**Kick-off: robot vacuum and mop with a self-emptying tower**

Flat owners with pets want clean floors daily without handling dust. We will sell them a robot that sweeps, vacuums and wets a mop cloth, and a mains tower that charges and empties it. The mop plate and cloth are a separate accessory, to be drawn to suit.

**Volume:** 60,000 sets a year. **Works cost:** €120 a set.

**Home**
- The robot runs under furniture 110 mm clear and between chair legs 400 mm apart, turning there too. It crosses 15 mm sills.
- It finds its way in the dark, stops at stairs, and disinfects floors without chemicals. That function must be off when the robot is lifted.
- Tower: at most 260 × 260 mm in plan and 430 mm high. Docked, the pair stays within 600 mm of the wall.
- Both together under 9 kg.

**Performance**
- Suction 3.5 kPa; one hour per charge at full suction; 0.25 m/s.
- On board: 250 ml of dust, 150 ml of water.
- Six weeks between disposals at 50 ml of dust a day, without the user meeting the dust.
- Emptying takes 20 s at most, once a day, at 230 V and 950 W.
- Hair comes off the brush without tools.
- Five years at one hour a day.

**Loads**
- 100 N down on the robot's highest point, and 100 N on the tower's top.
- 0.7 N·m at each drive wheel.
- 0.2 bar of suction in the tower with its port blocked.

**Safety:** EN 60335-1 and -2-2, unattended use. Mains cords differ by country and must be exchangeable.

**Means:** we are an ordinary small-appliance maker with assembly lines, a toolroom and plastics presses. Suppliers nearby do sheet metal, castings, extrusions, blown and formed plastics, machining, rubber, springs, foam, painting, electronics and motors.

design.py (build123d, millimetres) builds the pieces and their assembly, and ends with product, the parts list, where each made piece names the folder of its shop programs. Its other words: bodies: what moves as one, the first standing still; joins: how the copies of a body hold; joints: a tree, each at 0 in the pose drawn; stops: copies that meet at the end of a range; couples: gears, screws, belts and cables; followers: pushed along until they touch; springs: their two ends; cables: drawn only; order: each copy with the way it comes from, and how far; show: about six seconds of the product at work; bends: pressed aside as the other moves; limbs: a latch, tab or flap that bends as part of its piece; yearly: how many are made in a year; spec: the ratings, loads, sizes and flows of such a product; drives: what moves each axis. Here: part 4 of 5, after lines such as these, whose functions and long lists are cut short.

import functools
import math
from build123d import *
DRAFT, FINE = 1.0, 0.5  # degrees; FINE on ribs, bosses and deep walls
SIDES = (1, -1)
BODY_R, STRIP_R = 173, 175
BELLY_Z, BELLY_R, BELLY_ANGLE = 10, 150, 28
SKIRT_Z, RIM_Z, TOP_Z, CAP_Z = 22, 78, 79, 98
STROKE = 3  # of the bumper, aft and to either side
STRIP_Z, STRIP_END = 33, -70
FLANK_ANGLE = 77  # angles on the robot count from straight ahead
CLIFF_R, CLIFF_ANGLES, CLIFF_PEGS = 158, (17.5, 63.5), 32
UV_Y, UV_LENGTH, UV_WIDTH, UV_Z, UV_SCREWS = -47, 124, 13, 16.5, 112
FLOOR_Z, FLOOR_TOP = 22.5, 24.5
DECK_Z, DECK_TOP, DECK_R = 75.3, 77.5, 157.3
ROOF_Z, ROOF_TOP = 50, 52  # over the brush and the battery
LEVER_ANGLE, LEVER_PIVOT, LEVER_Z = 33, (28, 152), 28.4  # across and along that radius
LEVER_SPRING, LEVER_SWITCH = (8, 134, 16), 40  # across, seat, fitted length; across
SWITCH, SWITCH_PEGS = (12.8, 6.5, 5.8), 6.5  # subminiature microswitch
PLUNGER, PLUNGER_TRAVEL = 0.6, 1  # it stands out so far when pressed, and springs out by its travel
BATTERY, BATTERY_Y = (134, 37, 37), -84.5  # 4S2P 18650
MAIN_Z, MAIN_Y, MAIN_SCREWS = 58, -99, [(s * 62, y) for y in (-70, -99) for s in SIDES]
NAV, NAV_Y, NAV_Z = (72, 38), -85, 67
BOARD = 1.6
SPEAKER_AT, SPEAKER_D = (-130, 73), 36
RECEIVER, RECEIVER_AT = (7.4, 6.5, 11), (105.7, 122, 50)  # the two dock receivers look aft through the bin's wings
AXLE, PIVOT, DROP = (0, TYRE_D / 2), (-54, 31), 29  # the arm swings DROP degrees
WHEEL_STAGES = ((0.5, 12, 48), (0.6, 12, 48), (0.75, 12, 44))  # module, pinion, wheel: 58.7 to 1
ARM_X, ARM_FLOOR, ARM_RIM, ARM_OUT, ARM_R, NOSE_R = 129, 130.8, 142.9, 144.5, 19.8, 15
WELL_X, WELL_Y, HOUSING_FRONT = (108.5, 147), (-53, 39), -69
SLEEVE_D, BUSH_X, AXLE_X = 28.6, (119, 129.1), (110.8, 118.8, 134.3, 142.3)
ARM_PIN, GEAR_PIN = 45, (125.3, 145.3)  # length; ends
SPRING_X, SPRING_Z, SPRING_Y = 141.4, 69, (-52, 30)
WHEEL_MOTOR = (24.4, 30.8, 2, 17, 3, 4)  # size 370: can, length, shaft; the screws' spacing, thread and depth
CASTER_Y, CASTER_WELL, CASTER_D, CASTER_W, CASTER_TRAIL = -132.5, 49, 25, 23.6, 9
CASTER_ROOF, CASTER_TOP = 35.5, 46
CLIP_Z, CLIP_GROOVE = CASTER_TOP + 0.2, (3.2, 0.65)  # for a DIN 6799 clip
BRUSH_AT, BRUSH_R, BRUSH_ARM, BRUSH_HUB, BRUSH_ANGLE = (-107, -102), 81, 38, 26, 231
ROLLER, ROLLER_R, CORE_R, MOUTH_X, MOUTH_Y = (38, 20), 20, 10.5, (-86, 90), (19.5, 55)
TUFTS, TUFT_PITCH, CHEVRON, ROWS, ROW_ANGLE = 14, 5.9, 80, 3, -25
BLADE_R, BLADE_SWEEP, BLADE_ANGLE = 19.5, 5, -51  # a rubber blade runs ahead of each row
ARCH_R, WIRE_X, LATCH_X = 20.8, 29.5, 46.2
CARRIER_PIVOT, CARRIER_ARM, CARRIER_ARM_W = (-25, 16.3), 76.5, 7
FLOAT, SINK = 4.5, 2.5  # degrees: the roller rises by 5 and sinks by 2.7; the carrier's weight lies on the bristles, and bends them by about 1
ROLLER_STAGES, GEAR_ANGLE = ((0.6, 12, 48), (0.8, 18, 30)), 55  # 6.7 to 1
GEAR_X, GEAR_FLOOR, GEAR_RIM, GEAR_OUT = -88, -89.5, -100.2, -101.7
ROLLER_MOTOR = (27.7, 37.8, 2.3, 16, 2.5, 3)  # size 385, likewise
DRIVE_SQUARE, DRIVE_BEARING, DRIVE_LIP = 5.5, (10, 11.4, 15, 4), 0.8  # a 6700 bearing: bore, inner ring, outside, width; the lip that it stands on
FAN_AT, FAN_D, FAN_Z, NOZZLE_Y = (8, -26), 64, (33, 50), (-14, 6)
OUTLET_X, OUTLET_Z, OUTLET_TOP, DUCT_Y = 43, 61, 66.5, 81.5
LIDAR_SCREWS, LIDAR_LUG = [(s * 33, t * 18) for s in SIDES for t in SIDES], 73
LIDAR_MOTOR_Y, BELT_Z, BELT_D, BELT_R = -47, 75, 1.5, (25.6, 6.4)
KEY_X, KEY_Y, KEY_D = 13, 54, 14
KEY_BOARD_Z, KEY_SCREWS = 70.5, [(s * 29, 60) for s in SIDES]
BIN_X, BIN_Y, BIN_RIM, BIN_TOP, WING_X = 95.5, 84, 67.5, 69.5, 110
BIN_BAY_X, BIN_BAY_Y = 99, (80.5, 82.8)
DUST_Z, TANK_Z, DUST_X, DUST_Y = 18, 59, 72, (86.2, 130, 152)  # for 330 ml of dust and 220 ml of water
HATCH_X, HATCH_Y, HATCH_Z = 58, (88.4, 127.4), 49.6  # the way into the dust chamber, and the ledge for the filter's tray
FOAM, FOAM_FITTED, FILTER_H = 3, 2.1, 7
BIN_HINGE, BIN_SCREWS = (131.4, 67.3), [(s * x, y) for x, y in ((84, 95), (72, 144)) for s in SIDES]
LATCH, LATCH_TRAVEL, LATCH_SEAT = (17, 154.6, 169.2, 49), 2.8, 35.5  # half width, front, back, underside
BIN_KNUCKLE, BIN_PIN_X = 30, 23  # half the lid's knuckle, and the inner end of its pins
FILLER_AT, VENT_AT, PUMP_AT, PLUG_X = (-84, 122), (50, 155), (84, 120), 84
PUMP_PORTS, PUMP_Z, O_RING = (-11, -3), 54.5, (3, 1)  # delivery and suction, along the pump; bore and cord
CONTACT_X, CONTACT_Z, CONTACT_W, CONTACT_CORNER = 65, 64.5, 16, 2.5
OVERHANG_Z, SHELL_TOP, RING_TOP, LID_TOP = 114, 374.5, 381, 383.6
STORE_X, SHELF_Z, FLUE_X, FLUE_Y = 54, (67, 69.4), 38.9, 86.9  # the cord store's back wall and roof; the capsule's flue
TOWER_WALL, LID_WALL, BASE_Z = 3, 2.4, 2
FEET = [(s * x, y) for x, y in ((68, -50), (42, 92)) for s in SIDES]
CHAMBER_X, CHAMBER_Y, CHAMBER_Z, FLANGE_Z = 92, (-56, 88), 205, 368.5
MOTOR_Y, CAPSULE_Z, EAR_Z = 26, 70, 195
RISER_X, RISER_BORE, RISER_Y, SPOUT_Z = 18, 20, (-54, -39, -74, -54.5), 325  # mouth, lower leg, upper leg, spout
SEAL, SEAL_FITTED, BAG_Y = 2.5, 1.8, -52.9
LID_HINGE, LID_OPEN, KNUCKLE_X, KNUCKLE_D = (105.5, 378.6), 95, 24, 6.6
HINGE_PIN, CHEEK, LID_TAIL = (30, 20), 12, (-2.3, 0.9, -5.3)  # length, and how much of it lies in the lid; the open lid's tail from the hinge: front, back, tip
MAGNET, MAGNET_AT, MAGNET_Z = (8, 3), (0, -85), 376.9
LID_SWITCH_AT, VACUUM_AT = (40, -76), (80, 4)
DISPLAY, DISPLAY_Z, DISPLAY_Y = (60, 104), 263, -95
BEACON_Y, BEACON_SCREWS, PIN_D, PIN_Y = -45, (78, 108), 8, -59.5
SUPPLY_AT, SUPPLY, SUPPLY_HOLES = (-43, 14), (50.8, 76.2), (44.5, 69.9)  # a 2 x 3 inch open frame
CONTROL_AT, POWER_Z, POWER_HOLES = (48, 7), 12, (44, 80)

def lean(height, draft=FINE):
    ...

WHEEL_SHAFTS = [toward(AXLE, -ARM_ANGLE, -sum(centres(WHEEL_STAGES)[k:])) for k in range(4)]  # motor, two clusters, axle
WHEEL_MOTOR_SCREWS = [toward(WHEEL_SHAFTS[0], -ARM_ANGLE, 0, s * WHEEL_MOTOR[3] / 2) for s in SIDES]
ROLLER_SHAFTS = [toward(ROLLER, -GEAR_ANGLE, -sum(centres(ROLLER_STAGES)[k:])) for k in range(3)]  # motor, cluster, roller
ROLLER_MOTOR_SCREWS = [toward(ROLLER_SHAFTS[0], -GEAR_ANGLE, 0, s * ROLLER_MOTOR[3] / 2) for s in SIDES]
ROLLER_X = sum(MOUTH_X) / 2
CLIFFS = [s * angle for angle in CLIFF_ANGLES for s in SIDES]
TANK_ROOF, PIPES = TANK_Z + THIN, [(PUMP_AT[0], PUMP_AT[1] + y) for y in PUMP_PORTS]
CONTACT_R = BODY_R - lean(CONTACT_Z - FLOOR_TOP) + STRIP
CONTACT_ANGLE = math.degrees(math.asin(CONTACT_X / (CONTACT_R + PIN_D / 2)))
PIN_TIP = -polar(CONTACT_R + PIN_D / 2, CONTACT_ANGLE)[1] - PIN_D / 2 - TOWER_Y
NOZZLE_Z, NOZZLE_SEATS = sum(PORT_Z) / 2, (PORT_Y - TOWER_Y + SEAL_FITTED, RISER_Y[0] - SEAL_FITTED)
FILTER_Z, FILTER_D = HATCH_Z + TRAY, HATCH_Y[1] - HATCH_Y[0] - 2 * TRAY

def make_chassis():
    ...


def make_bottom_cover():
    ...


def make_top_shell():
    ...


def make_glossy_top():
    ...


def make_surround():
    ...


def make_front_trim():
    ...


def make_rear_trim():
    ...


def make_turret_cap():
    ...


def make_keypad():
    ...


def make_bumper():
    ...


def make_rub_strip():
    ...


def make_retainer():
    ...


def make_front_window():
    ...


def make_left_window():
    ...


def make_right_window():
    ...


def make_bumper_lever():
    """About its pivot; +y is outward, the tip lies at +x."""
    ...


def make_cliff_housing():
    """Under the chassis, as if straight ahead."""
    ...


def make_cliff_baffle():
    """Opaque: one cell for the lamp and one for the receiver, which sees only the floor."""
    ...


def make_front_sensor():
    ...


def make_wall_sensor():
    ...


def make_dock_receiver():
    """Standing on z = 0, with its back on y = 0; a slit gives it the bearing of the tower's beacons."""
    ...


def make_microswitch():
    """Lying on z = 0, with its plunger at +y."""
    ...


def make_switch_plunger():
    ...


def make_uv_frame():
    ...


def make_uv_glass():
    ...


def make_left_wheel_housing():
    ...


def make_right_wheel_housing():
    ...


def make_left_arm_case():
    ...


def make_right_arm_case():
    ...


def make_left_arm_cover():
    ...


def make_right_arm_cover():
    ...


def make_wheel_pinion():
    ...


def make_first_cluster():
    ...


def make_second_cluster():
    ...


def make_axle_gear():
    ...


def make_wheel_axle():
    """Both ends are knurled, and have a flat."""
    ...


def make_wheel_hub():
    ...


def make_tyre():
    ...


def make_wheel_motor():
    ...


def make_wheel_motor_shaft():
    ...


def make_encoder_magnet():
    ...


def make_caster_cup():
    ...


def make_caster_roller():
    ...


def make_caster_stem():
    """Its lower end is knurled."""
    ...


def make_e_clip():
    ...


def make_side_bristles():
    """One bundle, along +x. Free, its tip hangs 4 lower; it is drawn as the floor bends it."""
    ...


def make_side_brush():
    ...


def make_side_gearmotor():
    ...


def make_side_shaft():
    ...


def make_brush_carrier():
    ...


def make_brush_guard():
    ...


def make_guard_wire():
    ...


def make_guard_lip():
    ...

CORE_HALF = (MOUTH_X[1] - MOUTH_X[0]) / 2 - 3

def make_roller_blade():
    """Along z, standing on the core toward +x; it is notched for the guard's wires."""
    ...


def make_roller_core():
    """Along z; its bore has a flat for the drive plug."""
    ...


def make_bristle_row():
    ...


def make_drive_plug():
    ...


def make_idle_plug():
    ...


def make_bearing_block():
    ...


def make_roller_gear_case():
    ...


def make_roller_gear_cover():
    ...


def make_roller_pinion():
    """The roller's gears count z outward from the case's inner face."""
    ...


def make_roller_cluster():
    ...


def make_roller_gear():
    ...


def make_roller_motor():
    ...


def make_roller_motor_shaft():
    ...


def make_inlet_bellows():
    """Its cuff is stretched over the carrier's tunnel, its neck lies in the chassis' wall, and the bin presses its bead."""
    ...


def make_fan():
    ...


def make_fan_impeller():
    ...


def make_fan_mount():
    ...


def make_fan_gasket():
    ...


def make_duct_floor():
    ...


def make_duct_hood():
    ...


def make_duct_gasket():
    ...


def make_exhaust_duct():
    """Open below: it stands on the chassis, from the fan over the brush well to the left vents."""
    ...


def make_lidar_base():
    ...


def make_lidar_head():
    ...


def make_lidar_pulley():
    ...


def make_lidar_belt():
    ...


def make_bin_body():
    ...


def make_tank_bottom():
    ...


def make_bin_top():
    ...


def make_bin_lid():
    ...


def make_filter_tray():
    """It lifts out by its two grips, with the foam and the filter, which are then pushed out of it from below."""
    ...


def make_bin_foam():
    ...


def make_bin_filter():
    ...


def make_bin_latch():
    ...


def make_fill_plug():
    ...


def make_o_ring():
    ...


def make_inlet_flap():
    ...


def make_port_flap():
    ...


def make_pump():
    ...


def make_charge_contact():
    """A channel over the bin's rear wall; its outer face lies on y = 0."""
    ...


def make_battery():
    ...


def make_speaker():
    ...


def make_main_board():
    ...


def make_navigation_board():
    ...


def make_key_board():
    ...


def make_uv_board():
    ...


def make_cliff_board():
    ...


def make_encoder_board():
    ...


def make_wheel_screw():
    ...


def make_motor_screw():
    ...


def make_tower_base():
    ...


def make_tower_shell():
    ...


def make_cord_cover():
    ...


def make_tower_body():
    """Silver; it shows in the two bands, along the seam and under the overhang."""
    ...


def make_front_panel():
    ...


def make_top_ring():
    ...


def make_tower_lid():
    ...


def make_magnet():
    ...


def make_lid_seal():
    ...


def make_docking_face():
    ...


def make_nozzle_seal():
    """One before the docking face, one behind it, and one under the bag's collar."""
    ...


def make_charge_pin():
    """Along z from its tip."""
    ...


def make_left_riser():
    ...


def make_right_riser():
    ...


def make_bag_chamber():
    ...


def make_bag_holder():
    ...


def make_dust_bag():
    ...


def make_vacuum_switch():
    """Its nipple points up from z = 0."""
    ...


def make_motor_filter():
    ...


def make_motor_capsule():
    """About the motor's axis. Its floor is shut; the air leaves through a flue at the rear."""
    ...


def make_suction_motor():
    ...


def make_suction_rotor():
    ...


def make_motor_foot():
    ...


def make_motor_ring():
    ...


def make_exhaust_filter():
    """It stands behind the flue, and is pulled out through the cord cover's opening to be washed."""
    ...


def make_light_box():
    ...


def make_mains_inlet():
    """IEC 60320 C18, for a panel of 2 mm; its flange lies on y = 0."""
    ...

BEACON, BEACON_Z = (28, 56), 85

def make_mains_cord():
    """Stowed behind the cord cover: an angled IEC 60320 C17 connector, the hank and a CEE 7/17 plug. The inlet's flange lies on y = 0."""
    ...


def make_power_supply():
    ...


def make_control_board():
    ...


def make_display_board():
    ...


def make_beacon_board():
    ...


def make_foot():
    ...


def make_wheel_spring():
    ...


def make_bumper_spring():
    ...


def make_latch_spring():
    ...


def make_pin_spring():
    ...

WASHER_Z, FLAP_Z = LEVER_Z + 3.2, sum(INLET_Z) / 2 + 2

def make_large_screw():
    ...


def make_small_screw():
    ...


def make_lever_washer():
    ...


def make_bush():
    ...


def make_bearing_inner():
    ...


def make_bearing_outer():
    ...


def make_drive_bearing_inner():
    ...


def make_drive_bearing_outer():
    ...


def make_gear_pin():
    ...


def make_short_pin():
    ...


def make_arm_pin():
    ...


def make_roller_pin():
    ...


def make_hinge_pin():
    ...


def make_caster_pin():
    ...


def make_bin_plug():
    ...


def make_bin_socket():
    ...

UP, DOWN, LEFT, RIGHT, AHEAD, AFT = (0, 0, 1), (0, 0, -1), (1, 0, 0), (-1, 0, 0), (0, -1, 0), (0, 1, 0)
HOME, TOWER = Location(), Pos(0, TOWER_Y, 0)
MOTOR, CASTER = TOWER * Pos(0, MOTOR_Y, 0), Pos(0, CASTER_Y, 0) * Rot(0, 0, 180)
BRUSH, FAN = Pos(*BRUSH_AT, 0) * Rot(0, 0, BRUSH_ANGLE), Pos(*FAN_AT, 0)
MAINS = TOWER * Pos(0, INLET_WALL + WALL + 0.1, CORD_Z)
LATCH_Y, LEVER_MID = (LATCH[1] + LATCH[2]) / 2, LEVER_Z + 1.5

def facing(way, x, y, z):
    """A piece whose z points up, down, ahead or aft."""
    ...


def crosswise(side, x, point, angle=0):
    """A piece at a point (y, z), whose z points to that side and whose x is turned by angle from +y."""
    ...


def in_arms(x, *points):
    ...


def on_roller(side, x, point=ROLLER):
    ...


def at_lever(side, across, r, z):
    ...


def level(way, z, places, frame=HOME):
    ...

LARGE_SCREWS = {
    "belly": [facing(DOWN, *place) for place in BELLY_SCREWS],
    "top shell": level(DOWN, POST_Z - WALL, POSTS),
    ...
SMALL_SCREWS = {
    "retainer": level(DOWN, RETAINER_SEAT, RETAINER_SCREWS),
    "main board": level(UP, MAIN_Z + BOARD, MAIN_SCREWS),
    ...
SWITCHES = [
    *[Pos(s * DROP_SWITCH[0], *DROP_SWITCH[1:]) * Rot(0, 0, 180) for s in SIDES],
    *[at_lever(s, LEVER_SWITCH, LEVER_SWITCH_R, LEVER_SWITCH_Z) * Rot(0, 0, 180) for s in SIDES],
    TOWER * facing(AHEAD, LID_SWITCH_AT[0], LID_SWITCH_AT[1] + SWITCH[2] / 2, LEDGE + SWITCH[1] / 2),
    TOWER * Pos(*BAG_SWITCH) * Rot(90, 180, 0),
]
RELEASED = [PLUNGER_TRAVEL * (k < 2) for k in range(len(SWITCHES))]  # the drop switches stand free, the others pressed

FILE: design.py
NOZZLE_SEALS = [TOWER * facing(way, 0, y, z) for way, y, z in ((AHEAD, NOZZLE_SEATS[0], NOZZLE_Z), (AFT, NOZZLE_SEATS[1], NOZZLE_Z), (AFT, RISER_Y[3], SPOUT_Z))]
SHORT_PINS = [on_roller(-1, GEAR_X, ROLLER_SHAFTS[1])] + [crosswise(s, s * BIN_PIN_X, BIN_HINGE) for s in SIDES]
WHEEL_MOTORS, IDLE_END = in_arms(ARM_X, WHEEL_SHAFTS[0]), on_roller(1, ROLLER_X + CORE_HALF)
BRISTLE_ROWS, BLADES = ([on_roller(1, ROLLER_X) * Rot(0, 0, first + 360 / ROWS * k) for k in range(ROWS)] for first in (ROW_ANGLE, BLADE_ANGLE))
ENCODERS = [place * facing(DOWN, 0, 0, -WHEEL_MOTOR[1] - 1.5) * Rot(0, 0, 90 + 90 * s) for s, place in zip(SIDES, WHEEL_MOTORS)]
CLIFF_BOARDS = [Rot(0, 0, angle) * facing(DOWN, 0, -CLIFF_R, FLOOR_Z) * Rot(0, 0, 180 * (angle > 0)) for angle in CLIFFS]
INLET_FLAP = Pos(0, DUST_Y[0] + lean(BIN_RIM - FLAP_Z), FLAP_Z) * Rot(FINE - 90, 0, 0)
PORT_FLAP = facing(AFT, 0, DUST_Y[2] + 6, NOZZLE_Z)

if __name__ == "__main__":
    assembly = Compound(children=[
        HOME * make_chassis(),  # Chassis-1
        HOME * make_bottom_cover(),  # Bottom cover-1
        HOME * make_top_shell(),  # Top shell-1
        HOME * make_glossy_top(),  # Glossy top-1
        HOME * make_surround(),  # Surround-1
        HOME * make_front_trim(),  # Front trim-1
        HOME * make_rear_trim(),  # Rear trim-1
        HOME * make_turret_cap(),  # Turret cap-1
        HOME * make_keypad(),  # Keypad-1
        HOME * make_bumper(),  # Bumper-1
        HOME * make_rub_strip(),  # Rub strip-1
        HOME * make_retainer(),  # Retainer-1
        HOME * make_front_window(),  # Front window-1
        HOME * make_left_window(),  # Left window-1
        HOME * make_right_window(),  # Right window-1
        *[at_lever(s, *LEVER_PIVOT, LEVER_MID) * Rot(0, 90 + 90 * s, 180) * make_bumper_lever() for s in SIDES],  # Bumper lever
        *[at_lever(s, *LEVER_PIVOT, WASHER_Z) * make_lever_washer() for s in SIDES],  # Lever washer
        *[at_lever(s, *LEVER_SPRING[:2], LEVER_MID) * Rot(90, 0, 0) * make_bumper_spring() for s in SIDES],  # Bumper spring
        *[place * make_microswitch() for place in SWITCHES],  # Microswitch
        *[place * Pos(0, out, 0) * make_switch_plunger() for place, out in zip(SWITCHES, RELEASED)],  # Switch plunger
        *[Rot(0, 0, angle) * make_cliff_housing() for angle in CLIFFS],  # Cliff housing
        *[Rot(0, 0, angle) * make_cliff_baffle() for angle in CLIFFS],  # Cliff baffle
        *[place * make_cliff_board() for place in CLIFF_BOARDS],  # Cliff board
        HOME * make_front_sensor(),  # Front sensor-1
        *[Rot(0, 0, s * FLANK_ANGLE) * make_wall_sensor() for s in SIDES],  # Wall sensor
        *[Pos(s * RECEIVER_AT[0], *RECEIVER_AT[1:]) * make_dock_receiver() for s in SIDES],  # Dock receiver
        Pos(0, UV_Y, 0) * make_uv_frame(),  # UV frame-1
        Pos(0, UV_Y, BELLY_Z + 1) * make_uv_glass(),  # UV glass-1
        facing(DOWN, 0, UV_Y, UV_Z + BOARD) * make_uv_board(),  # UV board-1
        HOME * make_left_wheel_housing(),  # Left wheel housing-1
        HOME * make_right_wheel_housing(),  # Right wheel housing-1
        HOME * make_left_arm_case(),  # Left arm case-1
        HOME * make_right_arm_case(),  # Right arm case-1
        HOME * make_left_arm_cover(),  # Left arm cover-1
        HOME * make_right_arm_cover(),  # Right arm cover-1
        *[place * make_arm_pin() for place in in_arms((sum(WELL_X) - ARM_PIN) / 2, PIVOT)],  # Arm pin
        *[facing(AFT, s * SPRING_X, SPRING_Y[0], SPRING_Z) * make_wheel_spring() for s in SIDES],  # Wheel spring
        *[place * make_wheel_motor() for place in WHEEL_MOTORS],  # Wheel motor
        *[place * make_wheel_motor_shaft() for place in WHEEL_MOTORS],  # Wheel motor shaft
        *[place * make_encoder_magnet() for place in WHEEL_MOTORS],  # Encoder magnet
        *[place * make_encoder_board() for place in ENCODERS],  # Encoder board
        *[place * make_wheel_pinion() for place in in_arms(0, WHEEL_SHAFTS[0])],  # Wheel pinion
        *[place * make_first_cluster() for place in in_arms(0, WHEEL_SHAFTS[1])],  # First cluster
        *[place * make_second_cluster() for place in in_arms(0, WHEEL_SHAFTS[2])],  # Second cluster
        *[place * make_axle_gear() for place in in_arms(0, AXLE)],  # Axle gear
        *[place * make_gear_pin() for place in in_arms(GEAR_PIN[0], *WHEEL_SHAFTS[1:3])],  # Gear pin
        *[crosswise(s, s * x, AXLE) * make_bush() for s in SIDES for x in BUSH_X],  # Bush
        *[place * make_wheel_axle() for place in in_arms(AXLE_X[0], AXLE)],  # Wheel axle

        *[place * make_wheel_hub() for place in in_arms(0, AXLE)],  # Wheel hub
        *[place * make_tyre() for place in in_arms(0, AXLE)],  # Tyre
        CASTER * make_caster_cup(),  # Caster cup-1
        CASTER * make_caster_stem(),  # Caster stem-1
        CASTER * Pos(0, 0, CLIP_Z) * make_e_clip(),  # E clip-1
        CASTER * crosswise(1, 0, (CASTER_TRAIL, CASTER_D / 2)) * make_caster_roller(),  # Caster roller-1
        CASTER * crosswise(1, -16, (CASTER_TRAIL, CASTER_D / 2)) * make_caster_pin(),  # Caster pin-1
        BRUSH * make_side_brush(),  # Side brush-1
        *[BRUSH * Rot(0, 0, 120 * k) * make_side_bristles() for k in range(3)],  # Side bristles
        BRUSH * make_side_shaft(),  # Side shaft-1
        Pos(*BRUSH_AT, 0) * make_side_gearmotor(),  # Side gearmotor-1
        HOME * make_brush_carrier(),  # Brush carrier-1
        HOME * make_brush_guard(),  # Brush guard-1
        *[Pos(ROLLER_X + s * WIRE_X, 0, 0) * make_guard_wire() for s in SIDES],  # Guard wire
        facing(AHEAD, ROLLER_X, MOUTH_Y[1], 3.75) * make_guard_lip(),  # Guard lip-1
        on_roller(1, ROLLER_X) * make_roller_core(),  # Roller core-1
        *[place * make_bristle_row() for place in BRISTLE_ROWS],  # Bristle row
        *[place * make_roller_blade() for place in BLADES],  # Roller blade
        on_roller(-1, ROLLER_X - CORE_HALF) * make_drive_plug(),  # Drive plug-1
        IDLE_END * make_idle_plug(),  # Idle plug-1
        IDLE_END * Pos(0, 0, -4.5) * make_roller_pin(),  # Roller pin-1
        IDLE_END * Pos(0, 0, 6.5) * make_bearing_inner(),  # Bearing inner-1
        IDLE_END * Pos(0, 0, 6.5) * make_bearing_outer(),  # Bearing outer-1
        crosswise(1, ROLLER_X + CORE_HALF, ROLLER) * make_bearing_block(),  # Bearing block-1
        HOME * make_roller_gear_case(),  # Roller gear case-1
        HOME * make_roller_gear_cover(),  # Roller gear cover-1
        on_roller(-1, GEAR_X, ROLLER_SHAFTS[0]) * make_roller_motor(),  # Roller motor-1
        on_roller(-1, GEAR_X, ROLLER_SHAFTS[0]) * make_roller_motor_shaft(),  # Roller motor shaft-1
        on_roller(-1, GEAR_X, ROLLER_SHAFTS[0]) * make_roller_pinion(),  # Roller pinion-1
        on_roller(-1, GEAR_X, ROLLER_SHAFTS[1]) * make_roller_cluster(),  # Roller cluster-1
        on_roller(-1, GEAR_X) * make_roller_gear(),  # Roller gear-1
        on_roller(-1, GEAR_X - DRIVE_LIP) * make_drive_bearing_inner(),  # Drive bearing inner-1
        on_roller(-1, GEAR_X - DRIVE_LIP) * make_drive_bearing_outer(),  # Drive bearing outer-1
        HOME * make_inlet_bellows(),  # Inlet bellows-1
        FAN * make_fan(),  # Fan-1
        FAN * make_fan_impeller(),  # Fan impeller-1
        FAN * Pos(0, 0, FLOOR_TOP) * make_fan_mount(),  # Fan mount-1
        FAN * Pos(0, 0, FAN_Z[1]) * make_fan_gasket(),  # Fan gasket-1
        HOME * make_duct_floor(),  # Duct floor-1
        HOME * make_duct_hood(),  # Duct hood-1
        facing(AFT, 0, DUCT_Y - 0.9, (OUTLET_Z + BIN_RIM) / 2) * make_duct_gasket(),  # Duct gasket-1
        HOME * make_exhaust_duct(),  # Exhaust duct-1
        HOME * make_lidar_base(),  # Lidar base-1
        HOME * make_lidar_head(),  # Lidar head-1
        Pos(0, LIDAR_MOTOR_Y, 0) * make_lidar_pulley(),  # Lidar pulley-1
        HOME * make_lidar_belt(),  # Lidar belt-1
        Pos(0, BATTERY_Y, ROOF_Z - BATTERY[2]) * make_battery(),  # Battery-1
        Pos(*SPEAKER_AT, FLOOR_TOP) * make_speaker(),  # Speaker-1
        Pos(0, MAIN_Y, MAIN_Z) * make_main_board(),  # Main board-1
        Pos(0, NAV_Y, NAV_Z) * make_navigation_board(),  # Navigation board-1
        Pos(0, KEY_Y, KEY_BOARD_Z) * make_key_board(),  # Key board-1
        HOME * make_bin_body(),  # Bin body-1
        HOME * make_tank_bottom(),  # Tank bottom-1
        HOME * make_bin_top(),  # Bin top-1
        HOME * make_bin_lid(),  # Bin lid-1
        HOME * make_filter_tray(),  # Filter tray-1
        Pos(0, sum(HATCH_Y) / 2, FILTER_Z) * make_bin_foam(),  # Bin foam-1
        Pos(0, sum(HATCH_Y) / 2, FILTER_Z + FOAM) * make_bin_filter(),  # Bin filter-1
        HOME * make_bin_latch(),  # Bin latch-1
        Pos(0, LATCH_Y, LATCH_SEAT) * make_latch_spring(),  # Latch spring-1
        Pos(*FILLER_AT, BIN_RIM - 0.5) * make_fill_plug(),  # Fill plug-1
        INLET_FLAP * make_inlet_flap(),  # Inlet flap-1
        PORT_FLAP * make_port_flap(),  # Port flap-1
        Pos(*PUMP_AT, PUMP_Z) * make_pump(),  # Pump-1
        *[place * make_o_ring() for place in level(UP, PUMP_Z - 0.8 * O_RING[1], PIPES)],  # O-ring
        *[Rot(0, 0, -s * CONTACT_ANGLE) * Pos(0, CONTACT_R, BIN_RIM) * make_charge_contact() for s in SIDES],  # Charge contact
        *[Pos(s * PLUG_X, BIN_BAY_Y[1] - 0.25, OUTLET_Z) * Rot(0, 0, 180) * make_bin_plug() for s in SIDES],  # Bin plug
        *[Pos(s * PLUG_X, BIN_Y + 0.35, OUTLET_Z) * make_bin_socket() for s in SIDES],  # Bin socket
        TOWER * make_tower_base(),  # Tower base-1
        TOWER * make_tower_shell(),  # Tower shell-1
        TOWER * make_cord_cover(),  # Cord cover-1
        TOWER * make_tower_body(),  # Tower body-1
        TOWER * make_front_panel(),  # Front panel-1
        TOWER * make_top_ring(),  # Top ring-1
        TOWER * make_tower_lid(),  # Tower lid-1
        TOWER * Pos(0, 0, FLANGE_Z) * make_lid_seal(),  # Lid seal-1
        *[TOWER * crosswise(s, s * (KNUCKLE_X - HINGE_PIN[1]), LID_HINGE) * make_hinge_pin() for s in SIDES],  # Hinge pin
        *[TOWER * facing((0, 0, s), *MAGNET_AT, MAGNET_Z + s * 0.1) * make_magnet() for s in SIDES],  # Magnet
        TOWER * make_docking_face(),  # Docking face-1
        *[place * make_nozzle_seal() for place in NOZZLE_SEALS],  # Nozzle seal
        *[TOWER * facing(AFT, s * CONTACT_X, PIN_TIP, CONTACT_Z) * make_charge_pin() for s in SIDES],  # Charge pin
        *[TOWER * facing(AFT, s * CONTACT_X, PIN_Y + 1.5, CONTACT_Z) * make_pin_spring() for s in SIDES],  # Pin spring
        *[TOWER * facing(AHEAD, s * CONTACT_X, BEACON_Y + BOARD, BEACON_Z) * make_beacon_board() for s in SIDES],  # Beacon board
        TOWER * make_left_riser(),  # Left riser-1
        TOWER * make_right_riser(),  # Right riser-1
        TOWER * make_bag_chamber(),  # Bag chamber-1
        TOWER * make_bag_holder(),  # Bag holder-1
        TOWER * make_dust_bag(),  # Dust bag-1
        MOTOR * Pos(0, 0, CHAMBER_Z + TOWER_WALL) * make_motor_filter(),  # Motor filter-1
        MOTOR * make_motor_capsule(),  # Motor capsule-1
        MOTOR * make_suction_motor(),  # Suction motor-1
        MOTOR * make_suction_rotor(),  # Suction rotor-1
        MOTOR * make_motor_foot(),  # Motor foot-1
        MOTOR * make_motor_ring(),  # Motor ring-1
        TOWER * facing(AFT, 0, FLUE_Y - 0.6, (SHELF_Z[1] + OVERHANG_Z) / 2) * make_exhaust_filter(),  # Exhaust filter-1
        TOWER * Pos(*VACUUM_AT, CHAMBER_Z) * make_vacuum_switch(),  # Vacuum switch-1
        TOWER * make_light_box(),  # Light box-1
        TOWER * facing(AHEAD, 0, DISPLAY_Y + BOARD, DISPLAY_Z) * make_display_board(),  # Display board-1
        MAINS * make_mains_inlet(),  # Mains inlet-1
        MAINS * make_mains_cord(),  # Mains cord-1
        TOWER * Pos(*SUPPLY_AT, POWER_Z) * make_power_supply(),  # Power supply-1
        TOWER * Pos(*CONTROL_AT, POWER_Z) * make_control_board(),  # Control board-1
        *[place * make_foot() for place in level(UP, BASE_Z, FEET, TOWER)],  # Foot
        *[place * make_short_pin() for place in SHORT_PINS],  # Short pin
        *[place * make_wheel_screw() for place in in_arms(ARM_FLOOR, *WHEEL_MOTOR_SCREWS)],  # Wheel screw
        *[on_roller(-1, GEAR_FLOOR, point) * make_motor_screw() for point in ROLLER_MOTOR_SCREWS],  # Motor screw
        *[place * make_large_screw() for places in LARGE_SCREWS.values() for place in places],  # Large screw
        *[place * make_small_screw() for places in SMALL_SCREWS.values() for place in places],  # Small screw
    ])


def made(material, finish, *names, **words):
    return {name: {"folder": name.lower().replace(" ", "_"), "material": material, "finish": finish, **words} for name in names}


def unit(name, material, finish, grams, **words):
    return {"bought": name, "material": material, "finish": finish, "grams": grams, **words}


def motor_threads(sizes, pitch):
    return [{"male": False, "d": sizes[4], "pitch": pitch, "from": [0, s * sizes[3] / 2, 0], "to": [0, s * sizes[3] / 2, -sizes[5]]} for s in SIDES]


def one(*names):
    return [f"{name}-1" for name in names]


def many(name, count, first=1):
    return [f"{name}-{k}" for k in range(first, first + count)]


def screws(*uses):
    tables = {"Large screw": LARGE_SCREWS, "Small screw": SMALL_SCREWS}
    return [f"{name}-{k}" for name, table in tables.items() for k, use in enumerate((u for u in table for _ in table[u]), 1) if use in uses]


def put(way, travel, *copies):
    return {"put": list(copies), "from": list(way), "travel": travel}


def hinge(name, on, at, axis, **words):
    return {"name": name, "type": "hinge", "on": on, "moves": name, "at": list(at), "axis": list(axis), **words}


def slide(name, on, at, axis, span, **words):
    return {**hinge(name, on, at, axis, **words), "type": "slide", "range": list(span)}


def geared(follows, drive, stage, pinion, wheel):
    return {"follows": follows, "drive": drive, "ratio": -stage[2] / stage[1], "between": [pinion, wheel]}


def spot(place, x=0, y=0, z=0):
    return [round(v, 2) for v in (place * Pos(x, y, z)).position]


def heading(place, x=0, y=0, z=0):
    return [round(v, 4) for v in (place * Pos(x, y, z)).position - place.position]


WHITE, GREY, BLACK, SILVER = "#f4f4f4 plastic", "#b9babc plastic", "#141414 plastic", "#b4b6b8 paint"
SMOKE, NATURAL, INNER = "#1c1c20 plastic", "#ecebe4 plastic", "#3a3b3d plastic"
HANDS = [("left", "Left", 1, 1), ("right", "Right", -1, 2)]  # name, side and number of the copy
WHEEL_UNIT = "DC motor 370, 14.4 V 6 W 5600 rpm, two shaft ends, the front one knurled"
ROLLER_UNIT = "DC motor 385, 14.4 V 12 W 9000 rpm, knurled shaft"
SIDE_UNIT = "side brush gear motor 14.4 V 2 W, 50 to 1, with snap-on shaft end"
FAN_UNIT = "brushless blower motor 14.4 V 28 W 4000 Pa, with driver and speed signal"
LIDAR_UNIT = "lidar module 5 V 2 W, with belt motor"
SWITCH_UNIT = "subminiature microswitch 125 V 3 A"
BEARING_UNIT = "ball bearing 6700-2RS, 10 x 15 x 4, sealed"
SUCTION_UNIT = "universal suction motor 230 V 950 W, with thermal cut-out"

pieces = {
    **made("ABS", WHITE, "Bottom cover", "Top shell", "Surround", "Bumper", "Retainer", "Left arm case", "Right arm case", "Left arm cover", "Right arm cover", "Wheel hub", "Brush guard", "Tower shell", "Cord cover", "Tower lid"),
    **made("ABS", GREY, "Caster cup", "Filter tray", "Bag chamber", "Bag holder", "Left riser", "Right riser"),
    **made("ABS", BLACK, "Roller core", "Drive plug", "Idle plug", "Bin latch", "Cliff baffle"),
    **made("ABS", "#2b2b2e plastic", "Bin body", "Tank bottom", "Bin top", "Bin lid"),  # a smoked clear grade, which passes infrared light
    **made("ABS", INNER, "Chassis", "Left wheel housing", "Right wheel housing", "Brush carrier", "Duct floor", "Duct hood", "Exhaust duct", "Light box"),
    **made("ABS", SILVER, "Front trim", "Rear trim", "Top ring", "Tower body", "UV frame"),
    **made("PA6", BLACK, "Roller gear case", "Roller gear cover"),
    **made("ABS V0", INNER, "Tower base"),
    **made("PP V0", INNER, "Motor capsule"),
    **made("PC", WHITE, "Turret cap"),
    **made("PC", "#e4e4e6 plastic", "Glossy top", "Front panel"),  # the panel is translucent, and the display shines through it
    **made("PC", SMOKE, "Front window", "Left window", "Right window", "Cliff housing", "Docking face"),  # they pass infrared light
    **made("acetal (POM)", NATURAL, "Bumper lever", "Wheel pinion", "First cluster", "Second cluster", "Axle gear", "Bearing block", "Roller pinion", "Roller cluster", "Roller gear"),
    **made("acetal (POM)", BLACK, "Caster roller"),
    **made("TPE", BLACK, "Tyre", "Roller blade"),
    **made("TPE", "#d4d4d4 plastic", "Rub strip", "Side brush"),
    **made("silicone", WHITE, "Keypad"),
    **made("silicone", GREY, "Fill plug"),
    **made("rubber EPDM", "black rubber", "Inlet bellows", "Fan mount", "Motor foot", "Motor ring"),
    **made("rubber EPDM", "grey rubber", "Guard lip", "Inlet flap", "Port flap"),
    **made("foam", "dark grey foam", "Nozzle seal", "Fan gasket", "Duct gasket", "Bin foam", "Lid seal", "Motor filter", "Exhaust filter"),
    **made("free-cutting steel 11SMnPb30", "steel", "Wheel axle"),
    **made("cold-heading steel C10C", "zinc steel", "Caster stem"),
    **made("brass C260", "nickel", "Charge pin"),
    **made("brass C260", "nickel", "Charge contact", flexible=True),
    **made("stainless steel 304", "stainless steel", "Guard wire", "Wheel spring", "Bumper spring", "Latch spring"),
    **made("spring steel", "nickel", "Pin spring"),  # carries the charging current
    **made("FR4", "green", "Main board", "Navigation board", "Key board", "Cliff board", "Encoder board", "Control board", "Beacon board"),
    **made("FR4", "white", "UV board", "Display board"),
    "Wheel motor": unit(WHEEL_UNIT, "steel", "zinc steel", 51, threads=motor_threads(WHEEL_MOTOR, 0.5)),
    "Wheel motor shaft": unit(WHEEL_UNIT, "steel", "steel", 1),
    "Roller motor": unit(ROLLER_UNIT, "steel", "zinc steel", 73, threads=motor_threads(ROLLER_MOTOR, 0.45)),
    "Roller motor shaft": unit(ROLLER_UNIT, "steel", "steel", 1.6),
    "Side gearmotor": unit(SIDE_UNIT, "ABS", INNER, 52),
    "Side shaft": unit(SIDE_UNIT, "acetal (POM)", NATURAL, 2),
    "Fan": unit(FAN_UNIT, "ABS", BLACK, 175),
    "Fan impeller": unit(FAN_UNIT, "PC", BLACK, 20),
    "Lidar base": unit(LIDAR_UNIT, "ABS", BLACK, 112),
    "Lidar head": unit(LIDAR_UNIT, "ABS", GREY, 65),
    "Lidar pulley": unit(LIDAR_UNIT, "acetal (POM)", BLACK, 2),
    "Lidar belt": unit("round drive belt 1.5 mm, endless, 190 long", "rubber", "black rubber", 0.4),
    "Suction motor": unit(SUCTION_UNIT, "steel", "zinc steel", 1020),
    "Suction rotor": unit(SUCTION_UNIT, "aluminium", "aluminium", 80),
    "Encoder magnet": unit("plastic-bonded ferrite ring magnet 11 x 2 x 2.5, 8 poles round its rim", "ferrite", "dark grey", 1),
    "Microswitch": unit(SWITCH_UNIT, "PA6", BLACK, 0.7),
    "Switch plunger": unit(SWITCH_UNIT, "acetal (POM)", NATURAL, 0.02),
    "Vacuum switch": unit("vacuum switch 15 kPa, 24 V 0.1 A, with 4 mm nipple", "PA6", BLACK, 7),
    "Front sensor": unit("infrared obstacle and dock sensor module 3.3 V", "ABS", BLACK, 7),
    "Wall sensor": unit("time-of-flight wall sensor module 3.3 V", "ABS", BLACK, 4),
    "Dock receiver": unit("infrared receiver module 38 kHz 3.3 V, with slit hood", "ABS", BLACK, 1),
    "UV glass": unit("quartz glass 120 x 9.6 x 1", "glass", "clear", 2.5),
    "Side bristles": unit("nylon bristle bundle", "PA6", WHITE, 0.3, flexible=True),
    "Bristle row": unit("nylon bristle strip", "PA6", INNER, 3, flexible=True),
    "Battery": unit("lithium-ion battery pack 4S2P 18650, 14.4 V 6000 mAh, with protection, thermistor and socket", "PVC", "#2a62b8 plastic", 436),
    "Speaker": unit("speaker 36 mm, 8 ohm 1 W", "steel", BLACK, 9),
    "Pump": unit("micro diaphragm water pump 5 V 0.5 W, 8 ml/min, with check valve", "PP", BLACK, 12),
    "Bin filter": unit("pleated filter E11", "card", WHITE, 11),  # glass-fibre paper in a card frame
    "Dust bag": unit("nonwoven dust bag 3 l, with collar and rubber flap", "felt", WHITE, 29),  # polypropylene fleece on a card collar
    "Bin plug": unit("spring-pin connector, 3 poles, 24 V 2 A", "PA6", BLACK, 1),
    "Bin socket": unit("contact pad block, 3 poles, 24 V 2 A", "PA6", BLACK, 1),
    "Mains inlet": unit("IEC 60320 C18 inlet, snap-in, 2 mm panel, 250 V 10 A", "PA6", BLACK, 11),
    "Mains cord": unit("mains cord set 2 x 0.75 mm2, 1.5 m, CEE 7/17 to C17", "PVC", WHITE, 130),
    "Power supply": unit("open-frame power supply 230 V to 24 V 1.25 A, with fuse", "FR4", "green", 75),
    "Bush": unit("sintered bronze bush 5 x 9 x 5", "sintered bronze", "bronze", 1.5),
    "Bearing inner": {"bought": "BEARING 683"},
    "Bearing outer": {"bought": "BEARING 683"},
    "Drive bearing inner": unit(BEARING_UNIT, "steel", "steel", 0.7),
    "Drive bearing outer": unit(BEARING_UNIT, "steel", "steel", 1.2),
    "Gear pin": {"bought": "ISO2338 2x20"},
    "Short pin": {"bought": "ISO2338 2x14"},
    "Arm pin": {"bought": "ISO2338 4x45"},
    "Roller pin": unit("steel pin 3 x 14, knurled over 8", "steel", "steel", 0.8),
    "Hinge pin": {"bought": "ISO2338 3x30"},
    "Magnet": {"bought": "MAGNET 8x3"},
    "O-ring": {"bought": "ORING 3x1"},
    "Caster pin": {"bought": "ISO2338 2.5x32"},
    "E clip": {"bought": "DIN6799 3.2"},
    "Lever washer": {"bought": "ISO7089 M3"},
    "Foot": {"bought": "FOOT 12x2"},
    "Wheel screw": {"bought": "ISO7045 M3x5"},
    "Motor screw": {"bought": "ISO7045 M2.5x4"},
    "Large screw": {"bought": "TAPPING 2.9x9.5"},
    "Small screw": {"bought": "TAPPING 2.2x6.5"},
}

bodies = {
    "tower": one("Tower base"),
    "robot": [
        *one("Chassis", "Bottom cover", "Top shell", "Glossy top", "Surround", "Rear trim", "Turret cap", "Keypad", "Front sensor", "UV frame", "UV glass", "UV board"),
        *one("Left wheel housing", "Right wheel housing", "Side gearmotor", "Inlet bellows", "Fan", "Fan mount", "Fan gasket", "Duct floor", "Duct hood", "Duct gasket", "Exhaust duct"),
        *one("Lidar base", "Lidar belt", "Battery", "Speaker", "Main board", "Navigation board", "Key board"),
        *[copy for name in ("Lever washer", "Bumper spring", "Wall sensor", "Dock receiver", "Arm pin", "Wheel spring", "Bin plug") for copy in many(name, 2)],
        *[copy for name in ("Microswitch", "Cliff housing", "Cliff baffle", "Cliff board") for copy in many(name, 4)],
        *screws("belly", "top shell", "housings", "gearmotor", "exhaust", "duct", "main board", "levers", "navigation", "lidar", "cap", "keys", "lamp"),
    ],
    "bumper": one("Bumper", "Rub strip", "Retainer", "Front trim", "Front window", "Left window", "Right window") + screws("retainer"),
    "caster": one("Caster cup", "Caster stem", "Caster pin", "E clip"),
    "caster roller": one("Caster roller"),
    "side brush": one("Side brush", "Side shaft") + many("Side bristles", 3),
    "carrier": one("Brush carrier", "Brush guard", "Guard lip", "Bearing block", "Bearing outer", "Drive bearing outer", "Roller gear case", "Roller gear cover", "Roller motor", "Short pin") + many("Guard wire", 2) + many("Motor screw", 2) + screws("gear case", "gear cover"),
    "roller": one("Roller core", "Drive plug", "Idle plug", "Roller pin", "Bearing inner", "Drive bearing inner", "Roller gear") + many("Bristle row", ROWS) + many("Roller blade", ROWS),
    "roller cluster": one("Roller cluster"),
    "roller rotor": one("Roller motor shaft", "Roller pinion"),
    "fan": one("Fan impeller"),
    "lidar": one("Lidar head"),
    "lidar rotor": one("Lidar pulley"),
    "bin": one("Bin body", "Tank bottom", "Bin top", "Filter tray", "Bin foam", "Bin filter", "Latch spring", "Fill plug", "Inlet flap", "Port flap", "Pump") + many("Charge contact", 2) + many("Bin socket", 2) + many("O-ring", 2) + many("Short pin", 2, 2) + screws("bin", "tank"),
    "bin latch": one("Bin latch"),
    "bin lid": one("Bin lid"),
    "bag": one("Dust bag"),
    "lid": one("Tower lid", "Magnet"),
    "suction": one("Suction rotor"),
}
joins = [
    *[[f"{a}-1", f"{b}-1", how] for a, b, how in (
        ("Glossy top", "Top shell", "glue"), ("Surround", "Top shell", "snap"), ("UV frame", "Bottom cover", "glue"), ("UV glass", "UV frame", "glue"), ("Speaker", "Chassis", "glue"),
        ("Rear trim", "Top shell", "glue"), ("Front trim", "Bumper", "glue"), ("Front panel", "Tower body", "glue"),
        ("Front window", "Bumper", "glue"), ("Left window", "Bumper", "glue"), ("Right window", "Bumper", "glue"),
        ("Rub strip", "Bumper", "glue"), ("Guard lip", "Brush guard", "glue"),
        ("Caster stem", "Caster cup", "press"), ("Caster pin", "Caster cup", "snap"), ("E clip", "Caster stem", "snap"),
        ("Brush guard", "Brush carrier", "snap"), ("Short pin", "Roller gear case", "press"), ("Roller pinion", "Roller motor shaft", "press"),
        ("Drive bearing outer", "Roller gear case", "press"), ("Drive bearing inner", "Roller gear", "press"),
        ("Drive plug", "Roller core", "glue"), ("Idle plug", "Roller core", "glue"), ("Roller pin", "Idle plug", "press"), ("Bearing inner", "Roller pin", "press"), ("Bearing outer", "Bearing block", "press"),
        ("Duct hood", "Duct floor", "weld"), ("Duct gasket", "Duct hood", "glue"), ("Fan gasket", "Fan", "glue"),
        ("Tank bottom", "Bin body", "weld"), ("Inlet flap", "Bin body", "glue"), ("Port flap", "Bin body", "glue"), ("Fill plug", "Bin body", "press"), ("Bin filter", "Filter tray", "press"), ("Filter tray", "Bin top", "rests"),
        ("Light box", "Tower body", "glue"), ("Mains inlet", "Tower base", "snap"), ("Mains cord", "Mains inlet", "press"),
        ("Left riser", "Right riser", "weld"), ("Left riser", "Bag chamber", "glue"), ("Right riser", "Bag chamber", "glue"), ("Bag holder", "Bag chamber", "glue"),
        ("Lid seal", "Bag chamber", "glue"), ("Magnet", "Tower lid", "glue"), ("Motor ring", "Suction motor", "press"), ("Motor filter", "Bag chamber", "press"),
        ("Cord cover", "Tower base", "snap"), ("Vacuum switch", "Bag chamber", "glue"),
        ("Side brush", "Side shaft", "snap"),
    )],
    *[[copy, "Side brush-1", "overmould"] for copy in many("Side bristles", 3)],
    *[[copy, "Roller core-1", "glue"] for copy in many("Bristle row", ROWS)],
    *[[copy, "Roller core-1", "glue"] for copy in many("Roller blade", ROWS)],
    *[[copy, "Brush guard-1", "glue"] for copy in many("Guard wire", 2)],
    *[[copy, "Chassis-1", "glue"] for copy in many("Microswitch", 2, 3)],  # on their pegs
    *[[copy, "Chassis-1", "glue"] for copy in many("Dock receiver", 2)],
    *[[copy, "Top ring-1", "glue"] for copy in ("Microswitch-5", "Magnet-2")],
    ["Microswitch-6", "Bag holder-1", "glue"],
    *[[copy, "Top ring-1", "snap"] for copy in many("Hinge pin", 2)],
    *[[copy, "Bin top-1", "snap"] for copy in many("Short pin", 2, 2)],
    *[[copy, seat, "glue"] for copy, seat in zip(many("Nozzle seal", 3), one("Docking face", "Docking face", "Bag holder"))],
    *[[copy, "Tower base-1", "glue"] for copy in many("Foot", 4)],
]
joints = [
    # the robot drives and steers freely on its two wheels; the slide is its way out of the dock
    {**slide("travel", "tower", (0, 0, 0), AHEAD, (0, 400), lifts_off=True, comes_out=True), "moves": "robot"},
    # a hit from ahead moves both levers; the bumper also gives STROKE to either side, which moves only that side's lever; its joint has the stroke aft alone
    slide("bumper", "robot", (0, -BODY_R, STRIP_Z), AFT, (0, STROKE)),
    hinge("caster", "robot", (0, CASTER_Y, CASTER_ROOF), UP),
    hinge("caster roller", "caster", (0, CASTER_Y - CASTER_TRAIL, CASTER_D / 2), LEFT),
    hinge("side brush", "robot", (*BRUSH_AT, FLOOR_Z), UP),
    hinge("carrier", "robot", (0, *CARRIER_PIVOT), LEFT, range=[-SINK, FLOAT], holds_by="load", lifted=True),
    hinge("roller", "carrier", (0, *ROLLER), LEFT),
    hinge("roller cluster", "carrier", (GEAR_FLOOR, *ROLLER_SHAFTS[1]), LEFT),
    hinge("roller rotor", "carrier", (GEAR_FLOOR, *ROLLER_SHAFTS[0]), LEFT),
    hinge("fan", "robot", (*FAN_AT, FAN_Z[0]), UP),
    hinge("lidar", "robot", (0, 0, LIDAR_LUG), UP),
    hinge("lidar rotor", "robot", (0, LIDAR_MOTOR_Y, LIDAR_LUG), UP),
    slide("bin latch", "bin", (0, LATCH_Y, LATCH[3]), DOWN, (0, LATCH_TRAVEL)),
    slide("bin", "robot", (0, BIN_Y, FLOOR_TOP), AFT, (0, 100), comes_out=True, after={"travel": 400, "bin latch": LATCH_TRAVEL}),
    hinge("bin lid", "bin", (0, *BIN_HINGE), RIGHT, range=[0, 94], holds_by=["Short pin-2", "Bin lid-1"], after={"travel": 400, "bin latch": LATCH_TRAVEL, "bin": 100}),
    hinge("lid", "tower", spot(TOWER, 0, *LID_HINGE), RIGHT, range=[0, LID_OPEN], holds_by="hand"),  # magnets keep it shut, and it stands open past centre
    slide("bag", "tower", spot(TOWER, 0, BAG_Y + 1, SPOUT_Z), UP, (0, 170), comes_out=True, holds_by="hand", after={"lid": LID_OPEN}),
    hinge("suction", "tower", spot(MOTOR, z=CAPSULE_Z + 50), UP),
]

couples = [
    geared("roller cluster", "roller", ROLLER_STAGES[1], "Roller cluster-1", "Roller gear-1"),
    geared("roller rotor", "roller cluster", ROLLER_STAGES[0], "Roller pinion-1", "Roller cluster-1"),
    {"follows": "lidar rotor", "drive": "lidar", "between": ["Lidar pulley-1", "Lidar head-1"], "belt": "Lidar belt-1"},
]
drives = [
    {"joint": "roller", "by": ["Roller motor-1", "Roller motor shaft-1"], "rated": 0.06, "peak": 0.15, "speed": 7800},
    {"joint": "side brush", "by": ["Side gearmotor-1", "Side shaft-1"], "rated": 0.03, "peak": 0.12, "speed": 1080},
    {"joint": "lidar", "by": ["Lidar base-1", "Lidar pulley-1"], "rated": 0.005, "peak": 0.015, "speed": 1980},
    {"joint": "fan", "by": ["Fan-1", "Fan impeller-1"], "rated": 0.012, "peak": 0.02, "speed": 108000},
    {"joint": "suction", "by": ["Suction motor-1", "Suction rotor-1"], "rated": 0.2, "peak": 0.5, "speed": 180000},
]
stops = [
    *[{"joint": "bumper", "at": at, "between": ["Bumper-1", "Chassis-1"]} for at in (0, STROKE)],
    {"joint": "carrier", "at": -SINK, "between": ["Brush carrier-1", "Bottom cover-1"]},
    {"joint": "carrier", "at": FLOAT, "between": ["Brush carrier-1", "Chassis-1"]},
    {"joint": "bin latch", "at": 0, "between": ["Bin latch-1", "Bin top-1"]},
    {"joint": "bin latch", "at": LATCH_TRAVEL, "between": ["Bin latch-1", "Bin body-1"]},
    {"joint": "bin", "at": 0, "between": ["Bin body-1", "Chassis-1"]},
    {"joint": "bag", "at": 0, "between": ["Dust bag-1", "Bag holder-1"]},
    *[{"joint": "lid", "at": at, "between": ["Tower lid-1", "Top ring-1"]} for at in (0, LID_OPEN)],
]
limbs = [
    *[{"name": name, "of": "Keypad-1", "box": [[x - 7.2, KEY_Y - 7.2, KEY_BOARD_Z + BOARD + 1], [x + 7.2, KEY_Y + 7.2, CAP_Z]], "at": [x, KEY_Y - 7.5, DECK_TOP], "axis": list(RIGHT), "range": [0, 4.2]} for name, x in (("start key", KEY_X), ("home key", -KEY_X))],
    {"name": "inlet flap", "of": "Inlet flap-1", "box": [[-50, -7.5, -1], [50, 15, 2]], "at": spot(INLET_FLAP, 0, -7.5, 0.5), "axis": list(LEFT), "range": [0, 70]},
    {"name": "port flap", "of": "Port flap-1", "box": [[-20, -6, -1], [20, 10, 3]], "at": spot(PORT_FLAP, 0, -6, 0.75), "axis": list(LEFT), "range": [0, 88]},
]
followers = []
springs = [{"copy": "Latch spring-1", "from": ["bin", [0, LATCH_Y, LATCH_SEAT]], "to": ["bin latch", [0, LATCH_Y, LATCH[3]]]}]
modules = []

for hand, title, s, k in HANDS:
    case, cover, housing = one(f"{title} arm case", f"{title} arm cover", f"{title} wheel housing")
    motor, shaft, magnet, encoder, pinion, first, second, axle_gear, axle, hub, tyre = (f"{name}-{k}" for name in ("Wheel motor", "Wheel motor shaft", "Encoder magnet", "Encoder board", "Wheel pinion", "First cluster", "Second cluster", "Axle gear", "Wheel axle", "Wheel hub", "Tyre"))
    bushes, pins, motor_screws = (many(name, 2, 2 * k - 1) for name in ("Bush", "Gear pin", "Wheel screw"))
    arm, wheel, lever, contact = (f"{hand} {name}" for name in ("arm", "wheel", "lever", "contact"))
    train = [f"{hand} {name}" for name in ("rotor", "first cluster", "second cluster", "wheel")]
    out, inward, pivot = (s, 0, 0), (-s, 0, 0), spot(at_lever(s, *LEVER_PIVOT, LEVER_MID))
    bodies |= {arm: [case, cover, motor, encoder, *bushes, *pins, *motor_screws, *screws(hand)], lever: [f"Bumper lever-{k}"], contact: [f"Charge pin-{k}"]}
    bodies |= dict(zip(train, ([shaft, pinion, magnet], [first], [second], [axle_gear, axle, hub, tyre])))
    joins += [[a, b, "press"] for a, b in ((pinion, shaft), (axle_gear, axle), (hub, axle), (tyre, hub), (f"Arm pin-{k}", housing), *((copy, case) for copy in bushes + pins))]
    joins += [[encoder, motor, "solder"], [magnet, shaft, "glue"], [f"Microswitch-{k}", housing, "glue"]]
    joints += [
        hinge(arm, "robot", (s * ARM_X, *PIVOT), LEFT, range=[-DROP, 0], lifted=True, after={"side brush": 60}),
        *[hinge(name, arm, (s * ARM_FLOOR, *point), LEFT) for name, point in zip(train, WHEEL_SHAFTS)],
        hinge(lever, "robot", pivot, (0, 0, s), range=[0, 6]),
        slide(contact, "tower", spot(TOWER, s * CONTACT_X, PIN_Y, CONTACT_Z), AFT, (-1.5, 3)),
    ]
    meshes = ((pinion, first), (first, second), (second, axle_gear))
    couples += [geared(train[n], train[n + 1], WHEEL_STAGES[n], *meshes[n]) for n in (2, 1, 0)]
    drives.append({"joint": wheel, "by": [motor, shaft], "rated": 0.15, "peak": 0.7, "speed": 480})
    stops += [{"joint": arm, "at": -DROP, "between": [case, housing]}, {"joint": arm, "at": 0, "between": [case, "Top shell-1"]}, {"joint": lever, "at": 0, "between": [f"Bumper lever-{k}", "Chassis-1"]}]
    followers += [{"joint": lever, "between": [f"Bumper lever-{k}", "Bumper-1"], "toward": -1}, {"joint": contact, "between": [f"Charge pin-{k}", f"Charge contact-{k}"], "toward": -1}]
    seat = at_lever(s, *LEVER_SPRING[:2], LEVER_MID)
    springs += [
        {"copy": f"Wheel spring-{k}", "from": [arm, [s * SPRING_X, SPRING_Y[0], SPRING_Z]], "to": ["robot", [s * SPRING_X, SPRING_Y[1], SPRING_Z]]},
        {"copy": f"Bumper spring-{k}", "from": ["robot", spot(seat)], "to": [lever, spot(seat, y=-LEVER_SPRING[2])]},
        {"copy": f"Pin spring-{k}", "from": [contact, spot(TOWER, s * CONTACT_X, PIN_Y + 1.5, CONTACT_Z)], "to": ["tower", spot(TOWER, s * CONTACT_X, BEACON_Y, CONTACT_Z)]},
    ]
    modules += [
        {"group": wheel, "steps": [{"put": [hub]}, put(out, 20, tyre)]},
        {"group": arm, "steps": [
            {"put": [case]}, put(inward, 20, bushes[0]), put(out, 25, bushes[1], *pins), put(inward, 40, motor, shaft), put(inward, 10, encoder), put(inward, 10, magnet),
            put(out, 20, *motor_screws), put(out, 15, pinion), put(out, 20, first), put(out, 20, second), put(out, 40, axle), put(out, 15, axle_gear),
            put(out, 10, cover), put(out, 10, *screws(hand)), put(inward, 45, f"@{wheel}"),
        ]},
        {"group": f"{hand} module", "steps": [{"put": [housing]}, put(UP, 75, f"@{arm}"), put(out, 50, f"Arm pin-{k}"), put(UP, 30, f"Microswitch-{k}", f"Switch plunger-{k}"), put(UP, 15, f"Wheel spring-{k}")]},
    ]

sensed = {"left drop": "Wheel motor-1", "right drop": "Wheel motor-2", "left bumper": "Bumper lever-1", "right bumper": "Bumper lever-2", "lid": "Tower lid-1", "bag": "Dust bag-1"}
for (name, presser), plunger, place, out in zip(sensed.items(), many("Switch plunger", len(SWITCHES)), SWITCHES, RELEASED):
    bodies[f"{name} switch"] = [plunger]
    joints.append(slide(f"{name} switch", "tower" if name in ("lid", "bag") else "robot", spot(place, 0, SWITCH[1] / 2, SWITCH[2] / 2), heading(place, y=1), (-out, PLUNGER_TRAVEL - out)))
    followers.append({"joint": f"{name} switch", "between": [plunger, presser], "toward": 1})

robot_order = [
    *modules,
    {"group": "caster", "steps": [{"put": one("Caster cup")}, put(UP, 12, "Caster stem-1"), {"group": "caster roller", "steps": [{"put": one("Caster roller")}, put(LEFT, 32, "Caster pin-1")]}, put(DOWN, 30, "@caster roller")]},
    {"group": "roller", "steps": [
        {"put": one("Roller core")}, *[put(heading(place * Rot(0, 0, CHEVRON / 2), 1), 20, copy) for place, copy in zip(BRISTLE_ROWS, many("Bristle row", ROWS))],
        *[put(heading(place, 1), 20, copy) for place, copy in zip(BLADES, many("Roller blade", ROWS))], put(RIGHT, 12, "Drive plug-1"), put(LEFT, 12, "Idle plug-1"), put(LEFT, 16, "Roller pin-1"),
        {"group": "bearing block", "steps": [{"put": one("Bearing block")}, put(RIGHT, 8, *one("Bearing inner", "Bearing outer"))]}, put(LEFT, 10, "@bearing block"),
    ]},
    {"group": "gear case", "steps": [{"put": one("Roller gear case")}, put(RIGHT, 16, "Short pin-1"), put(RIGHT, 16, *one("Drive bearing inner", "Drive bearing outer")), put(LEFT, 15, *one("Roller motor", "Roller motor shaft")), put(RIGHT, 18, *many("Motor screw", 2))]},
    {"group": "carrier", "steps": [
        {"put": one("Brush carrier")}, put(RIGHT, 45, "@gear case"), put(RIGHT, 20, *screws("gear case")),
        put(RIGHT, 16, "Roller gear-1"), put(RIGHT, 16, "Roller cluster-1"), put(RIGHT, 10, "Roller pinion-1"), put(RIGHT, 10, "Roller gear cover-1"), put(RIGHT, 10, *screws("gear cover")), put(AFT, 16, "Inlet bellows-1"),
    ]},
    {"group": "duct", "steps": [{"put": one("Duct floor")}, put(UP, 20, "Duct hood-1"), put(AFT, 6, "Duct gasket-1")]},
    {"group": "bottom", "steps": [{"put": one("Bottom cover")}, put(UP, 15, "UV frame-1"), put(UP, 15, "UV glass-1")]},
    {"group": "side brush", "steps": [{"put": many("Side bristles", 3)}, {"put": one("Side brush"), "in_place": "poured"}]},  # the bundles lie in the mould
    {"group": "top", "steps": [
        {"put": one("Top shell")}, put(UP, 15, *one("Lidar base", "Lidar head", "Lidar pulley")), {"put": one("Lidar belt"), "in_place": "wound"}, put(UP, 30, *screws("lidar")),
        put(UP, 12, "Key board-1"), put(UP, 15, *screws("keys")), put(UP, 10, "Keypad-1"), put(UP, 25, "Turret cap-1"), put(UP, 25, *screws("cap")), put(UP, 25, "Surround-1"), put(UP, 10, "Rear trim-1"),
    ]},
    {"group": "bumper", "steps": [{"put": one("Bumper")}, put(AFT, 10, "Front window-1"), put(RIGHT, 10, "Left window-1"), put(LEFT, 10, "Right window-1"), put(AHEAD, 110, "Rub strip-1"), put(UP, 10, "Front trim-1")]},
    {"group": "bin lid", "steps": [{"put": one("Bin lid")}, put(LEFT, 10, "Short pin-2"), put(RIGHT, 10, "Short pin-3")]},
    {"group": "filter", "steps": [{"put": one("Filter tray")}, put(UP, 20, "Bin foam-1"), put(UP, 20, "Bin filter-1")]},
    {"group": "bin", "steps": [
        {"put": one("Bin body")}, put(DOWN, 20, "Tank bottom-1"), put(DOWN, 12, *screws("tank")), {"put": one("Inlet flap"), "path": [[0, 5, 0], [0, 0, 55]]}, put(AFT, 20, "Port flap-1"),
        put(UP, 20, *many("O-ring", 2)), put(UP, 35, "Pump-1", "Latch spring-1", *many("Charge contact", 2), *many("Bin socket", 2)), put(UP, 25, "Bin latch-1"), put(UP, 25, "Bin top-1"), put(UP, 12, *screws("bin")),
        put(UP, 25, "@filter", "Fill plug-1"), put(UP, 15, "@bin lid"),
    ]},
    {"put": one("Chassis")},
    put(DOWN, 20, *many("Cliff board", 4), "UV board-1"), put(DOWN, 20, *many("Cliff baffle", 4)), put(DOWN, 20, *many("Cliff housing", 4), *screws("lamp")),
    put(DOWN, 45, "@caster", "Battery-1"), put(LEFT, 8, "E clip-1"), put(DOWN, 60, "@carrier"),
    put(UP, 50, *many("Bumper lever", 2), "Speaker-1", "Fan mount-1", "Front sensor-1", *many("Wall sensor", 2), *many("Dock receiver", 2), *many("Bin plug", 2)),
    put(UP, 50, *many("Lever washer", 2), *many("Bumper spring", 2), *many("Microswitch", 2, 3), *many("Switch plunger", 2, 3)), put(UP, 55, *screws("levers")),
    put(UP, 60, *one("Side gearmotor", "Side shaft")), put(UP, 50, *one("Fan", "Fan impeller")), put(UP, 25, "Fan gasket-1"),
    put(UP, 75, "@left module", "@right module"), put(UP, 50, "Exhaust duct-1"), put(UP, 25, "@duct", "Main board-1"),
    put(UP, 60, *screws("housings", "gearmotor", "exhaust", "duct", "main board")), put(UP, 10, "Navigation board-1"), put(UP, 15, *screws("navigation")),
    put(AFT, 100, "@bin"), put(UP, 60, "@top"), put(DOWN, 50, *screws("top shell")),
    put(UP, 80, "@bumper"), put(DOWN, 25, "Retainer-1"), put(DOWN, 25, *screws("retainer")), put(UP, 25, "Glossy top-1"),
    put(DOWN, 25, "@bottom"), put(DOWN, 25, *screws("belly")), put(DOWN, 15, "@side brush"),
    {"put": ["@roller"], "turn": {"at": [GEAR_X - 1, *ROLLER], "axis": list(AFT), "angle": 8}, "path": [[7.5, 0, -1], [0, 0, -40]]},
    put(DOWN, 25, "Brush guard-1"), put(DOWN, 12, *many("Guard wire", 2)), put(DOWN, 12, "Guard lip-1"),
]
tower_order = [
    {"group": "docking face", "steps": [
        {"put": one("Docking face")}, put(AHEAD, 10, "Nozzle seal-1"), put(AFT, 10, "Nozzle seal-2"), put(AFT, 35, *many("Charge pin", 2)), put(AFT, 15, *many("Pin spring", 2)), put(AFT, 10, *many("Beacon board", 2)), put(AFT, 10, *screws("beacons")),
    ]},
    {"group": "base", "steps": [
        {"put": one("Tower base")}, put(DOWN, 5, *many("Foot", 4)), put(UP, 110, "Power supply-1", "Control board-1"), put(UP, 115, *screws("power")), put(AFT, 45, "Mains inlet-1"), put(UP, 50, "Exhaust filter-1"), put(UP, 120, "@docking face"),
    ]},
    {"group": "capsule", "steps": [{"put": one("Motor capsule")}, put(UP, 135, "Motor foot-1"), put(UP, 130, *one("Suction motor", "Suction rotor")), put(UP, 20, "Motor ring-1")]},
    {"group": "riser", "steps": [{"put": one("Left riser")}, put(RIGHT, 10, "Right riser-1")]},
    {"group": "ring", "steps": [
        {"put": one("Top ring")}, put(UP, 15, "Magnet-2", "Microswitch-5", "Switch plunger-5"),
        {"group": "lid", "steps": [{"put": one("Tower lid")}, put(DOWN, 15, "Magnet-1"), put(LEFT, 10, "Hinge pin-1"), put(RIGHT, 10, "Hinge pin-2")]}, put(UP, 15, "@lid"),
    ]},
    {"group": "holder", "steps": [{"put": one("Bag holder")}, put(AFT, 10, "Microswitch-6", "Switch plunger-6")]},
    {"group": "core", "steps": [
        {"put": one("Bag chamber")}, put(DOWN, 20, "@capsule", "Vacuum switch-1"), put(DOWN, 130, *screws("capsule")), put(AHEAD, 60, "@riser"), {"put": ["@holder"], "path": [[0, 10, 0], [0, 0, 95]]},
        put(AFT, 15, "Nozzle seal-3"), put(UP, 165, "Motor filter-1", "Lid seal-1"), put(UP, 160, "Dust bag-1"), put(UP, 15, "@ring"), put(DOWN, 15, *screws("ring")),
    ]},
    {"group": "display", "steps": [{"put": one("Light box")}, put(AFT, 10, "Display board-1"), put(AFT, 10, *screws("display"))]},
    {"put": one("Tower body")}, {"put": ["@display"], "path": [[0, 15, 0], [0, 0, 170]]}, put(UP, 370, "@core"), put(DOWN, 90, *screws("body")),
    put(DOWN, 260, "Front panel-1"), put(DOWN, 380, "Tower shell-1"), put(DOWN, 125, "@base"), put(DOWN, 130, *screws("base", "tower shell")), put(AFT, 55, "Mains cord-1"), put(AFT, 25, "Cord cover-1"),
]
